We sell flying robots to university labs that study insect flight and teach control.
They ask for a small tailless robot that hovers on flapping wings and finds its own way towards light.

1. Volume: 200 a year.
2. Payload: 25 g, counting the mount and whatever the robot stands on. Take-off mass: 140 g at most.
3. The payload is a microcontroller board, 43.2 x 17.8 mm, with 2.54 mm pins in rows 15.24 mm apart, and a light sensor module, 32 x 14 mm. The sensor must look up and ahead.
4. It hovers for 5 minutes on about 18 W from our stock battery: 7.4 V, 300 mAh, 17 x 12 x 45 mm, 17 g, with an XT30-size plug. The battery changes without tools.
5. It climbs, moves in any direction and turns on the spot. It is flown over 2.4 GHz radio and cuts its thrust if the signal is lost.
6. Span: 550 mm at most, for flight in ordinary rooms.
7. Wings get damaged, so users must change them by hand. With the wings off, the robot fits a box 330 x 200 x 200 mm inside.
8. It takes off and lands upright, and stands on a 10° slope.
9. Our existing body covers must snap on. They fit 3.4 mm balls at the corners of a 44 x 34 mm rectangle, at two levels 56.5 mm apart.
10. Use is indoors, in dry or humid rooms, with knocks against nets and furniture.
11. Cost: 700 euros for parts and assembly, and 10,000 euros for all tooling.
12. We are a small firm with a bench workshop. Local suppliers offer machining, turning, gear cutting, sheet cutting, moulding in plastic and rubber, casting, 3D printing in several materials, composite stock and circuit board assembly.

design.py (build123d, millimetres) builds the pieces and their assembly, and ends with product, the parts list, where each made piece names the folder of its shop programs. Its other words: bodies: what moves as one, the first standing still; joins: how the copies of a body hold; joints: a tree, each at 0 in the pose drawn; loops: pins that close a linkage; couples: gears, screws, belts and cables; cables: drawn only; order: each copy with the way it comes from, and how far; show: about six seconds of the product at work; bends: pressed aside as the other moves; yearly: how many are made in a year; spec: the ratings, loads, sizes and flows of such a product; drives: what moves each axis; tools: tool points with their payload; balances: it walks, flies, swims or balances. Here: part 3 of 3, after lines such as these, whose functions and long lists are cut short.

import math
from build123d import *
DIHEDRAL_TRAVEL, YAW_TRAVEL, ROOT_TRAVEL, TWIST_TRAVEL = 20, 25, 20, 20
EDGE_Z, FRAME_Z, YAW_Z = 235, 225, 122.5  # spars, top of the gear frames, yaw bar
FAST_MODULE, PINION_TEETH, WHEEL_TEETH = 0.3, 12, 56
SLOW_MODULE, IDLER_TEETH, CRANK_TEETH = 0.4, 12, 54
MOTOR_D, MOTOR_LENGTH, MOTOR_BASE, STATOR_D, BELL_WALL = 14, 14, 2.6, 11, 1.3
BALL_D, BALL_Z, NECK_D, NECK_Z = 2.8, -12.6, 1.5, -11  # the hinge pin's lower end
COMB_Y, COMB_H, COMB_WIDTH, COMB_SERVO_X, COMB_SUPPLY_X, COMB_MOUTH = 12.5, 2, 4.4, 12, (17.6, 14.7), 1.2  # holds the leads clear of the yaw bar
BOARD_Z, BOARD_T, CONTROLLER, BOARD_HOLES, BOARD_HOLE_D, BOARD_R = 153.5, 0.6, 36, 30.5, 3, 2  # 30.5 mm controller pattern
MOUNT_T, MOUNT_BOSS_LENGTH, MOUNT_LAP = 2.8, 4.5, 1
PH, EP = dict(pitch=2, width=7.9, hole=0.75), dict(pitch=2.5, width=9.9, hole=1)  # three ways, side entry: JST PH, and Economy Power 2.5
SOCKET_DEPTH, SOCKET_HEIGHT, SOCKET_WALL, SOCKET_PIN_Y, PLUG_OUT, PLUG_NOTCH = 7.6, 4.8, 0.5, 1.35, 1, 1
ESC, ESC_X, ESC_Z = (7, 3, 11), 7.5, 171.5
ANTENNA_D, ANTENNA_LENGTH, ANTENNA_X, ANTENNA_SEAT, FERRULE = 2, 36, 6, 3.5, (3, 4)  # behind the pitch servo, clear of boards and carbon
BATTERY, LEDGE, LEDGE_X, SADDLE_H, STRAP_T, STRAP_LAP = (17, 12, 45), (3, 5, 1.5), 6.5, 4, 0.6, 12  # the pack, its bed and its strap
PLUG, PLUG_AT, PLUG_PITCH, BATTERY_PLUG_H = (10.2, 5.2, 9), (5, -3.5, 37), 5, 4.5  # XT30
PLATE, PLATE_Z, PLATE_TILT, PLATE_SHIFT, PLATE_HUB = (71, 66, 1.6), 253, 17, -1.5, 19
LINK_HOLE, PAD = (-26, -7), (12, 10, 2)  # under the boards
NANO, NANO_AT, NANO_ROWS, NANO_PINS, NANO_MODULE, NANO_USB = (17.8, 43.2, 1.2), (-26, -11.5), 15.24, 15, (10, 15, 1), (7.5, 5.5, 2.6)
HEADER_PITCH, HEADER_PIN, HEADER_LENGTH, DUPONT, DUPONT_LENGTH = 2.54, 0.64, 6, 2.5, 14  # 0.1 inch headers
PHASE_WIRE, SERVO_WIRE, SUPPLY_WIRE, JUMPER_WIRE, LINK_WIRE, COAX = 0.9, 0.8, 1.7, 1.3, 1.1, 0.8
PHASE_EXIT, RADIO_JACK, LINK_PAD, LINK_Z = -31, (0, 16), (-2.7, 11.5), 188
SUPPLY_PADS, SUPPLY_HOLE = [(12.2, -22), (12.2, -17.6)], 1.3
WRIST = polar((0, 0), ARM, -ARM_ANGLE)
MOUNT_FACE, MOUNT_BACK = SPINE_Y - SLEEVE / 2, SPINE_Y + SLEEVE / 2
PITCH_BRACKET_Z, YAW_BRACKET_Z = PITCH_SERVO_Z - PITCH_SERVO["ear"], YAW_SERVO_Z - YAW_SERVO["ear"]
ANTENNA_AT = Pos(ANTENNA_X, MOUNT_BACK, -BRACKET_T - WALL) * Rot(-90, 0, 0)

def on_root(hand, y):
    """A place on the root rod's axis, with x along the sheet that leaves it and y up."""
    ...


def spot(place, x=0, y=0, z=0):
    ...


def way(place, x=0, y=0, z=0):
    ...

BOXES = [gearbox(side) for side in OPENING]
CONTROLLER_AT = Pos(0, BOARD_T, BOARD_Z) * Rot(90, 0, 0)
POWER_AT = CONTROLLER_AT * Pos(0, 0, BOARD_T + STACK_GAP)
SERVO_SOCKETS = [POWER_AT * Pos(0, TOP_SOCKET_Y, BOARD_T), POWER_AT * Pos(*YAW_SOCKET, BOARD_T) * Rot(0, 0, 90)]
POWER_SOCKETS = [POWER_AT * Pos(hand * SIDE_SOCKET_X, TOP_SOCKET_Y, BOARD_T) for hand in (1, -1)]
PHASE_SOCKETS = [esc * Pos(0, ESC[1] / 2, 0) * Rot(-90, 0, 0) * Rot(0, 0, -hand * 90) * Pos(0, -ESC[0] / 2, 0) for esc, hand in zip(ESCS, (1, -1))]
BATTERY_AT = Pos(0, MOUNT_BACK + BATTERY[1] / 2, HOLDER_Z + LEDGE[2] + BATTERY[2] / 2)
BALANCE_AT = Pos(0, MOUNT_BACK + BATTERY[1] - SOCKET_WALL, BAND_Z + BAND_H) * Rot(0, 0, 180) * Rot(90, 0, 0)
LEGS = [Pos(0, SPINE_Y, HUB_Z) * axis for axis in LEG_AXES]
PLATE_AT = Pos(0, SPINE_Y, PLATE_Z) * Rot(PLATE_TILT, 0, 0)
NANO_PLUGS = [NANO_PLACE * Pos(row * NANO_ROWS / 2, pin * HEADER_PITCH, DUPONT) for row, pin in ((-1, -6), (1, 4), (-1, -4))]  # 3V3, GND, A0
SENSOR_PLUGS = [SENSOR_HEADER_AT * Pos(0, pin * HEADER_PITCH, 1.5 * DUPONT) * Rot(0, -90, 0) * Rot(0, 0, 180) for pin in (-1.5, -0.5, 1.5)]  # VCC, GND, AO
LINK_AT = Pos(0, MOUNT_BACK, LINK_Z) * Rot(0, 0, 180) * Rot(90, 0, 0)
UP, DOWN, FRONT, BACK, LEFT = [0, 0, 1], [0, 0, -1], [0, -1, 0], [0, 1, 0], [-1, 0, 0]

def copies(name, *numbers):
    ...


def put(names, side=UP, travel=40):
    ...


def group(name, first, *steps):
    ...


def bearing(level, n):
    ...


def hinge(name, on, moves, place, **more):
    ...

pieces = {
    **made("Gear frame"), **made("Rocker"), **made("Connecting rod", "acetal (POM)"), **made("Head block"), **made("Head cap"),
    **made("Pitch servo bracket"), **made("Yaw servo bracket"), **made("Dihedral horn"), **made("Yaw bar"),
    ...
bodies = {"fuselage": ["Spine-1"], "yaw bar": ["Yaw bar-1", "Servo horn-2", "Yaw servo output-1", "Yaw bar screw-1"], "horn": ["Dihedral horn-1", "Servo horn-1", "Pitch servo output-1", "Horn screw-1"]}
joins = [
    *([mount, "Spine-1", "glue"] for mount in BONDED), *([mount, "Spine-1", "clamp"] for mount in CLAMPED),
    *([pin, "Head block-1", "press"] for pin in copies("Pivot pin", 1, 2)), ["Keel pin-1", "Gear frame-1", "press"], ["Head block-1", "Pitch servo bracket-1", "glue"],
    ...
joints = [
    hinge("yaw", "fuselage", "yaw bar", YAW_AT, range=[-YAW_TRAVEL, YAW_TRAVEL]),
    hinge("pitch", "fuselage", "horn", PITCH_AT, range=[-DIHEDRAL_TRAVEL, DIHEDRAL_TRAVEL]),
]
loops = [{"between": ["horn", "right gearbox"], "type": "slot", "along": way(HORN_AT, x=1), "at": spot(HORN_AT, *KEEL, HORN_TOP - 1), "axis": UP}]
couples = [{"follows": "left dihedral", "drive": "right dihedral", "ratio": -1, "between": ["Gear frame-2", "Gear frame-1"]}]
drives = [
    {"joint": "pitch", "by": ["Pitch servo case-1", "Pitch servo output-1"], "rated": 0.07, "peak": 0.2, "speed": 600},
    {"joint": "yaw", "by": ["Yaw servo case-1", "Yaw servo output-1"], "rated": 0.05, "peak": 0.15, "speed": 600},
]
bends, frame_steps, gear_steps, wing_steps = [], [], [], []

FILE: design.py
for s, box in enumerate(BOXES, 1):
    side = box["side"]
    box_body, flap = f"{side} gearbox", f"{side} flap"
    screws = copies("Motor screw", *range(4 * s - 3, 4 * s + 1))
    shafts, levels = (2 * s - 1, 2 * s, 4 + s), ("Upper", "Lower")
    outer_rings = [bearing(level, n)[0] for level in levels for n in shafts]
    gear_clip, hinge_clips = f"E clip-{12 + s}", copies("Hinge clip", s, 2 + s)
    bodies[box_body] = [f"Gear frame-{s}", f"Motor stator-{s}", *screws, *outer_rings, f"Hinge pin-{s}", *hinge_clips]
    bodies[f"{side} rotor"] = [f"Motor rotor-{s}", f"Pinion-{s}"]
    bodies[f"{side} compound gear"] = [f"Compound gear-{s}", f"Gear pin-{s}", gear_clip, *(bearing(level, 4 + s)[1] for level in levels)]
    bodies[f"{side} root"] = [f"Root rod-{s}", f"Root knob-{s}"]
    joins += [[part, f"Gear frame-{s}", "press"] for part in (*outer_rings, f"Hinge pin-{s}")] + [[clip, f"Hinge pin-{s}", "snap"] for clip in hinge_clips]
    joins += [[f"{a}-{s}", f"{b}-{s}", "press"] for a, b in (("Pinion", "Motor rotor"), ("Compound gear", "Gear pin"), ("Root rod", "Root knob"))] + [[gear_clip, f"Gear pin-{s}", "snap"]]
    joins += [[bearing(level, n)[1], shaft, "press"] for level in levels for n, shaft in zip(shafts, [*copies("Crank shaft", *shafts[:2]), f"Gear pin-{s}"])]
    joints += [
        hinge(f"{side} dihedral", "fuselage", box_body, box["frame"], range=[-DIHEDRAL_TRAVEL, DIHEDRAL_TRAVEL]),
        hinge(f"{side} motor", box_body, f"{side} rotor", box["rotor"]),
        hinge(f"{side} reduction", box_body, f"{side} compound gear", box["idler"]),
        {"name": f"{side} root", "type": "ball", "on": box_body, "moves": f"{side} root", "at": spot(box["hinge"], z=BALL_Z), "axis": UP, "range": [-ROOT_TRAVEL, ROOT_TRAVEL]},
    ]
    loops.append({"between": [f"{side} root", "yaw bar"], "type": "slot", "along": UP, "at": spot(box["hinge"], z=YAW_Z - FRAME_Z), "axis": way(box["hinge"], x=1)})
    couples += [
        {"follows": f"{side} counter crank", "drive": flap, "ratio": -1, "between": copies("Crank gear", 2 * s, 2 * s - 1)},
        {"follows": f"{side} reduction", "drive": flap, "ratio": -CRANK_TEETH / IDLER_TEETH, "between": [f"Compound gear-{s}", f"Crank gear-{2 * s - 1}"]},
        {"follows": f"{side} motor", "drive": f"{side} reduction", "ratio": -WHEEL_TEETH / PINION_TEETH, "between": [f"Pinion-{s}", f"Compound gear-{s}"]},
    ]
    drives.append({"joint": flap, "by": [f"Motor stator-{s}", f"Motor rotor-{s}"], "rated": 0.06, "peak": 0.16, "speed": 7200})  # 1.5 A and 4 A; the rotor's momentum carries the wings through each reversal
    frame_steps += [
        group(f"{side} motor", [f"Motor stator-{s}", f"Motor rotor-{s}"], put(f"Pinion-{s}")),
        group(f"{side} hinge pin", f"Hinge pin-{s}", put(hinge_clips[1], way(box["hinge"], x=-1), 7)),
        group(box_body, f"Gear frame-{s}", *(put(bearing("Lower", n), end) for n, end in zip(shafts, (DOWN, DOWN, UP))), *(put(bearing("Upper", n)) for n in shafts),
              *[put("Keel pin-1", DOWN)] * (side == "right"), put(f"@{side} hinge pin", DOWN), put(f"@{side} motor", DOWN), put(screws)),
        group(f"{side} compound gear", f"Compound gear-{s}", put(f"Gear pin-{s}")),
        put(f"@{box_body}", UP, 80),
    ]
    gear_steps += [put(f"@{side} compound gear"), put(gear_clip, way(box["gear_pin"], x=-1), 10)]
    rocker_steps = []
    wing_steps.append(put(f"Root knob-{s}", DOWN, 10))
    for n, w in enumerate(box["wings"], 2 * s - 1):
        name, sheet = w["name"], f"{'Wing' if w['hand'] > 0 else 'Counter wing'}-{s}"
        bushes, eyes, root_loops = copies("Hinge bush", 2 * n - 1, 2 * n), copies("Bush", 2 * n - 1, 2 * n), copies("Root loop", *range(3 * n - 2, 3 * n + 1))
        battens = [f"Chord stiffener-{n}", f"Diagonal stiffener-{n}", sheet.replace("-", " tape-")]
        bodies[f"{name} crank"] = [f"Crank gear-{n}", f"Crank shaft-{n}", f"Crank pin-{n}", f"E clip-{n}", f"Crank web-{n}", f"E clip-{8 + n}", *(bearing(level, n)[1] for level in levels)]
        bodies[f"{name} rod"] = [f"Connecting rod-{n}", *eyes]
        bodies[f"{name} rocker"] = [f"Rocker-{n}", f"Wrist pin-{n}", f"E clip-{4 + n}", f"Spar ring-{n}", *bushes]
        bodies[f"{name} spar"] = [f"Spar-{n}"]
        bodies[f"{name} wing"] = [sheet, *battens, *root_loops, f"Tip strip-{n}"]
        joins += [[part, f"Crank shaft-{n}", how] for part, how in ((f"Crank gear-{n}", "press"), (f"Crank web-{n}", "press"), (f"E clip-{8 + n}", "snap"))]
        joins += [[f"{part}-{n}", f"Crank pin-{n}", how] for part, how in (("Crank gear", "press"), ("Crank web", "press"), ("E clip", "snap"))]
        joins += [[part, f"Rocker-{n}", "press"] for part in (*bushes, f"Wrist pin-{n}")] + [[f"E clip-{4 + n}", f"Wrist pin-{n}", "snap"], [f"Spar ring-{n}", f"Rocker-{n}", "snap"]]
        joins += [[eye, f"Connecting rod-{n}", "press"] for eye in eyes] + [[f"Spar-{n}", f"Spar ring-{n}", "press"]]
        joins += [[part, sheet, "glue"] for part in (f"Spar-{n}", *battens, *root_loops, f"Tip strip-{n}")]
        joints += [
            hinge(flap if w["hand"] > 0 else f"{side} counter crank", box_body, f"{name} crank", w["crank"]),
            hinge(f"{name} rod", f"{name} crank", f"{name} rod", w["rod"]),
            hinge(f"{name} stroke", box_body, f"{name} rocker", w["rocker"]),
            # The billow takes up the root's travel, and the spar bends but stays in its socket
            hinge(f"{name} spar flex", f"{name} rocker", f"{name} spar", box["hinge"] * Pos(0, 0, BALL_Z), axis=way(w["sheet"], z=1), flexes=f"Spar-{n}", range=[-TWIST_TRAVEL, TWIST_TRAVEL]),
            hinge(f"{name} twist", f"{name} spar", f"{name} wing", box["hinge"] * Pos(0, 0, BALL_Z), flexes=sheet, axis=way(w["sheet"], x=1), range=[-TWIST_TRAVEL, TWIST_TRAVEL]),
        ]
        loops += [
            {"between": [f"{name} rod", f"{name} rocker"], "at": spot(w["rocker"], *WRIST), "axis": UP},
            {"between": [f"{side} root", f"{name} wing"], "type": "slot", "along": UP, "at": spot(box["hinge"], z=YAW_Z - FRAME_Z), "axis": way(w["sheet"], z=1)},
        ]
        bends += [[sheet, other] for other in (f"Rocker-{n}", "Yaw bar-1")]
        gear_steps += [
            group(f"{name} crank", f"Crank gear-{n}", put(f"Crank pin-{n}", DOWN), put(f"Crank web-{n}"), put(f"Crank shaft-{n}", DOWN)),
            put(f"@{name} crank"), put(f"E clip-{8 + n}", way(w["end"], x=-1), 5),
        ]
        rocker_steps += [
            group(f"{name} rod", f"Connecting rod-{n}", put(eyes, DOWN)),
            group(f"{name} rocker", f"Rocker-{n}", put(bushes[0], way(w["rocker"], z=1)), put(bushes[1], way(w["rocker"], z=-1)), put(f"Spar ring-{n}", way(w["rocker"], x=1), 8),
                  put(f"@{name} rod", way(w["rocker"], y=-1)), put(f"Wrist pin-{n}", DOWN), put(f"E clip-{4 + n}", way(w["wrist"], x=-1), 5)),
            put(f"@{name} rocker"), put(f"E clip-{n}", way(w["pin"], x=-1), 5),
        ]
        wing_steps += [
            put(f"Spar-{n}", way(w["rocker"], x=1)),
            group(f"{name} sail", sheet, put(battens, way(w["sheet"], z=w["hand"])), put(f"Tip strip-{n}", way(w["sheet"], z=-w["hand"])),
                  put(root_loops, way(w["sheet"] * on_root(w["hand"], 0), x=-1), 10)),
            put(f"@{name} sail", way(w["rocker"], x=1), 210),  # the hem is folded and bonded round the spar on a flat jig, and both go in together
        ]
    gear_steps += [*rocker_steps, put(hinge_clips[0], way(box["hinge"], x=-1), 7)]
    wing_steps.append(put(f"Root rod-{s}", DOWN, 135))
bodies["right gearbox"].append("Keel pin-1")

DECK = way(PLATE_AT, z=1)
order = [
    {"put": ["Spine-1"]},
    group("landing gear", "Leg hub-1", *(put(f"{part}-{n}", way(leg, z=1)) for n, leg in enumerate(LEGS, 1) for part in ("Leg", "Foot cap"))),
    put("@landing gear", DOWN), put("Clamp screw-2", LEFT, 10), put("Lower holder-1", UP, 245), put("Shell carrier-2", UP, 175),
    group("yaw servo", "Yaw servo bracket-1", put(["Yaw servo case-1", "Yaw servo output-1"]), put(copies("Servo screw", 5, 6)), put("Servo horn-2"), put("Yaw bar-1"), put("Yaw bar screw-1")),
    put("@yaw servo", UP, 180), put("Board mount-1", UP, 165), put("Shell carrier-1", UP, 120),
    group("pitch servo", "Pitch servo bracket-1", put(["Pitch servo case-1", "Pitch servo output-1"]), put(copies("Servo screw", 1, 2, 3, 4)), put("Servo horn-1"), put("Dihedral horn-1"), put("Horn screw-1")),
    put("@pitch servo", UP, 115), group("head", "Head block-1", put(copies("Pivot pin", 1, 2))), put("@head", UP, 85),
    *frame_steps, put("Head cap-1", UP, 60), put("Clamp screw-1", LEFT, 10), *gear_steps,
    group("controller", "Flight controller-1", put(copies("Stack header", 1, 2), FRONT), put(copies("Damper", 1, 2, 3, 4), BACK)),  # the rubber is squeezed through, then its eyelet pushed in
    {"put": ["@controller"], "path": [[0, -8, 0], [0, 0, -14], [0, -30, 0]]}, put(copies("Board screw", 1, 2, 3, 4), FRONT),
    group("power board", "Power board-1", *(put(copies(socket, 1, 2), FRONT) for socket in ("Stack socket", "Servo socket", "Motor socket"))),
    put("@power board", FRONT), put("Servo plug-1", UP, 10), put("Servo plug-2", LEFT, 10),
    *(step for n in (1, 2) for step in (group(f"motor controller {n}", f"Motor controller-{n}", put(f"Motor socket-{2 + n}", BACK)), put(f"@motor controller {n}", BACK))),
    *(put(f"Motor plug-{n}", way(at, y=1), 7) for n, at in enumerate(POWER_SOCKETS + PHASE_SOCKETS, 1)), put("Antenna-1", BACK), put("Supply plug-1", FRONT), *wing_steps,
    group("nano", "Nano-1", put(copies("Nano header", 1, 2), DECK)),
    group("payload", "Payload plate-1", put(copies("Foam pad", 1, 2), DECK), put("@nano", DECK), put(["Light sensor-1", "Photoresistor-1", "Sensor header-1"], DECK), {"put": ["Tie wire-1"], "in_place": "tied"},
          *(put(f"Jumper plug-{n}", way(at, z=1), 7) for n, at in enumerate(NANO_PLUGS + SENSOR_PLUGS, 1))),
    put("@payload", UP, 55), put("Clamp screw-3", LEFT, 10), put("Link socket-1", BACK), put("Link plug-1", UP, 7),
    put(["Battery-1", "Balance plug-1"], BACK), {"put": ["Battery strap-1"], "in_place": "tied"}, {"put": ["Battery plug-1"], "path": [[0, 0, -4], [0, -20, 0]]},
]


def lead(d, colour, points, start=None, end=None, moving=()):
    """A wire through points, smooth at each; the first of them may ride on the bodies named in moving."""
    points = [Vector(*p) for p in points]
    chords = [(b - a).normalized() for a, b in zip(points, points[1:])]
    ways = [Vector(*start) if start else chords[0], *(a + b for a, b in zip(chords, chords[1:])), Vector(*end) if end else chords[-1]]
    owners = [*moving, *["fuselage"] * len(points)]
    return {"d": d, "finish": f"{colour} plastic", "through": [[body, list(p), list(w.normalized())] for body, p, w in zip(owners, points, ways)]}


def terminal(place, size, k):
    return spot(place, k * size["pitch"], SOCKET_DEPTH, SOCKET_HEIGHT / 2)


def through_comb(x):
    return [(x, COMB_Y, YAW_BRACKET_Z - COMB_H - 1), (x, COMB_Y, YAW_BRACKET_Z + 1)]


RED, WHITE, DARK = "#e2492c", "#f0ece4", "#141414"
cables = []

for k, colour, balance_colour in zip((-1, 0, 1), (WHITE, RED, DARK), (RED, WHITE, DARK)):
    slack = {
        "right": [(23.5 + 2.2 * k, 3.5 + k, 193), (23 + 1.2 * k, 7 + k, 180.5 - k)],
        "left": [(-25 - 2.5 * k, -1.5 - k, 194), (-22.5 - 2 * k, 6 + 0.5 * k, 182.5 - k)],
    }
    for box, supply, phases, hand in zip(BOXES, POWER_SOCKETS, PHASE_SOCKETS, (1, -1)):
        # Phase wires: out of the motor's base, over the frame's fence, and in a slack loop to their plug on the motor controller
        radial = box["stator"] * Rot(0, 0, PHASE_EXIT) * Pos(MOTOR_D / 2, k, -MOTOR_BASE / 2)
        near = [spot(radial, -0.6), spot(radial, 2.3, 0, -1.2), spot(radial, 3.5, 0, -4.5), spot(radial, 3.5, 0, -13)]
        cables.append(lead(PHASE_WIRE, DARK, [*near, *slack[box["side"]], terminal(phases, EP, hand * k)], way(radial, x=1), way(phases, y=-1), 4 * [f"{box['side']} gearbox"]))
        # Signal, supply and ground of each motor controller, in a bow over the flight controller to their plug
        foot, plug = (hand * (ESC_X + 2 * k), MOUNT_FACE + MOUNT_LAP, ESC_Z + 4), terminal(supply, EP, hand * k)
        cables.append(lead(PHASE_WIRE, DARK, [foot, ((foot[0] + plug[0]) / 2, 0.5, 174.8), (plug[0], -6, 177.2), plug], FRONT, (0, -0.2, -1)))
    # Servo leads; both plugs are pinned alike: 1 signal (white), 2 supply (red), 3 ground (black)
    plugs = [terminal(socket, PH, k) for socket in SERVO_SOCKETS]
    cables.append(lead(SERVO_WIRE, colour, [(7 + 1.3 * k, -4.8, 180.2), (1.5 + 1.7 * k, -8.8, 177.6), plugs[0]], (-0.8, -1, 0), DOWN))
    round_the_spine = [(4.5, 0, 101), (10.5, 2.5, 101), (12, 9.5, 102.5), (12, 12.5, 107.5), *through_comb(COMB_SERVO_X), (10.5, 10.5, 124), (4, 3.5, 127.8), (-11, 0, 127.4), (-16.5, -5, 127.4), (-12.5, -9.8, 131.2)]
    ribbon = [(0, -1, 0), (0.7, -0.5, 0.6), (0, -0.6, 0.8), *3 * [(0, -1, 0)], (0.3, -0.8, -0.6), (0.7, -0.7, -0.3), (0.4, -1, 0), (1, 0, -0.3), (0.7, 0, -1.2)]
    cables.append(lead(SERVO_WIRE, colour, [*(Vector(p) - Vector(r) * (0.9 * k) for p, r in zip(round_the_spine, ribbon)), plugs[1]], (1, 0, 0), (1, 0, 0)))
    # The pack's balance lead (plus, middle tap, minus), with its plug laid against its back
    cables.append(lead(SERVO_WIRE, balance_colour, [spot(BATTERY_AT, -1.5 * k, 1, BATTERY[2] / 2), spot(BATTERY_AT, -1.5 * k, 5, 26.5), spot(BATTERY_AT, -2 * k, 9, 22), terminal(BALANCE_AT, EP, k)], UP, DOWN))
for hand, colour, pad, x in zip((1, -1), (RED, DARK), SUPPLY_PADS, COMB_SUPPLY_X):
    # Supply: from the power board behind the yaw bar, through comb and band to the plug; from its other half to the pack
    pole = PLUG_AT[0] + hand * PLUG_PITCH / 2
    run = [(18 + hand / 2, -6.5, 133 - 2 * hand), (20 + hand, 0, 132 - 1.5 * hand), (17.5 + hand, 8.5, 129), (x, COMB_Y, 122), *reversed(through_comb(x)), (x, 12, 106), (13.6 + hand, 5, 88), (7.4 + hand, 4.4, 73), (5.6 + 1.2 * hand, 3.3, 57)]
    cables.append(lead(SUPPLY_WIRE, colour, [spot(POWER_AT, *pad, BOARD_T + SUPPLY_WIRE / 2), *run, (pole, PLUG_AT[1], PLUG_AT[2] + PLUG[2])], (1, -0.1, -0.1), DOWN))
    back = [(pole, PLUG_AT[1] + PLUG[1] / 2, PLUG_AT[2] - 2.8), (7 + 1.2 * hand, 11, 33.2), (4.5 + 1.2 * hand, 18 + hand, 31.2)]
    cables.append(lead(SUPPLY_WIRE, colour, [*back, spot(BATTERY_AT, -2, 4 + hand, -BATTERY[2] / 2)], BACK, (-1, 0, 1.2)))
# The antenna's lead, from its U.FL jack on the radio
cables.append(lead(COAX, DARK, [spot(CONTROLLER_AT, *RADIO_JACK, BOARD_T + 2), (1.2, 0.5, 174.2), (2.7, 7, 177.5), (4.6, 11.5, 180.5), spot(Pos(0, 0, PITCH_BRACKET_Z) * ANTENNA_AT, 0, FERRULE[0] / 2, FERRULE[1] / 2)], UP, UP))
# Jumpers between the Nano and the light sensor
arches = [[(-23, -17, 283), (1, -1, 286), (20, 22, 276)], [(-12, 4.5, 283), (6, 16, 284), (23, 27, 275)], [(-27, -3, 282), (-4, 20, 286), (25, 30, 277)]]
for colour, a, b, arch in zip(("#1c9a8c", "#7a3a78", "#2c4cc0"), NANO_PLUGS, SENSOR_PLUGS, arches):
    cables.append(lead(JUMPER_WIRE, colour, [spot(a, z=DUPONT_LENGTH), *arch, spot(b, z=DUPONT_LENGTH)], way(a, z=1), way(b, 0.6, 0, -1)))
# Three-core lead from the Nano through the plate and down the spine, by a plug, to the flight controller
link = [spot(PLATE_AT, LINK_HOLE[0], LINK_HOLE[1] - 1, PAD[2] + NANO_MODULE[2]), spot(PLATE_AT, *LINK_HOLE, -PLATE[2] / 2)]
cables.append(lead(LINK_WIRE, DARK, [*link, (-17, 4, 246), (-8, 15.5, 246), (-1, 16.8, 238), (-1, 15.8, 228), (-1, 13.1, 215), terminal(LINK_AT, PH, 0)], end=DOWN))
cables.append(lead(LINK_WIRE, DARK, [spot(LINK_AT, z=SOCKET_HEIGHT / 2), (-2.2, 11.6, 181), (-2.7, 6.8, 174), spot(CONTROLLER_AT, *LINK_PAD)], DOWN, (0, -1, -1)))

product = {
    "name": "Flapper flapping-wing robot with a light-seeking payload",
    "yearly": 200,
    "pieces": pieces, "bodies": bodies, "joins": joins, "joints": joints, "loops": loops, "couples": couples, "bends": bends, "drives": drives, "order": order,
    # Rails: battery 7.4 V, 3 A hovering at full payload and 9 A at most; 5 V 2 A from the power board's converter; 3.0 V 0.5 A on the flight controller.
    # Motors: three phase wires each, plugged into their controller, which has supply, ground and signal by a plug on the power board; 4 A at most on plugs for 4.2.
    # Servos: 5 V, ground and signal from their sockets on the power board.
    # Nano: 5 V, ground and serial line from the flight controller. Light sensor: 3.3 V, ground and signal from the Nano.
    # Stop: the throttle is cut by radio, through the whip antenna, or on its loss; the battery plug is the isolator.
    # The pack has no protection of its own: the power board has a 15 A fuse, and a switch that takes every load off under 6.3 V and closes again over 6.9 V.
    # In the air the flight controller holds that switch closed, and lands at 6.6 V. USB carries data only, through a TVS array at its socket.
    "cables": cables,
    "tools": [{"on": "Payload plate-1", "at": spot(PLATE_AT), "payload_kg": 0.025}],
    "balances": True,
    "show": [
        {"move": {"right flap": 720, "left flap": 720}, "seconds": 1.5, "steady": True},
        {"move": {"right flap": 1080, "left flap": 1080, "pitch": -12}, "seconds": 0.75, "steady": True},
        {"move": {"right flap": 1800, "left flap": 1800, "pitch": 12}, "seconds": 1.5, "steady": True},
        {"move": {"right flap": 2160, "left flap": 2160, "pitch": 0, "yaw": 14}, "seconds": 0.75, "steady": True},
        {"move": {"right flap": 2520, "left flap": 2520, "yaw": -14}, "seconds": 0.75, "steady": True},
        {"move": {"right flap": 2880, "left flap": 3240, "yaw": 0}, "seconds": 0.75, "steady": True},
    ],
    "spec": {"grams": 123, "volts": 7.4, "watts": 18, "run_hours": 0.083},
}
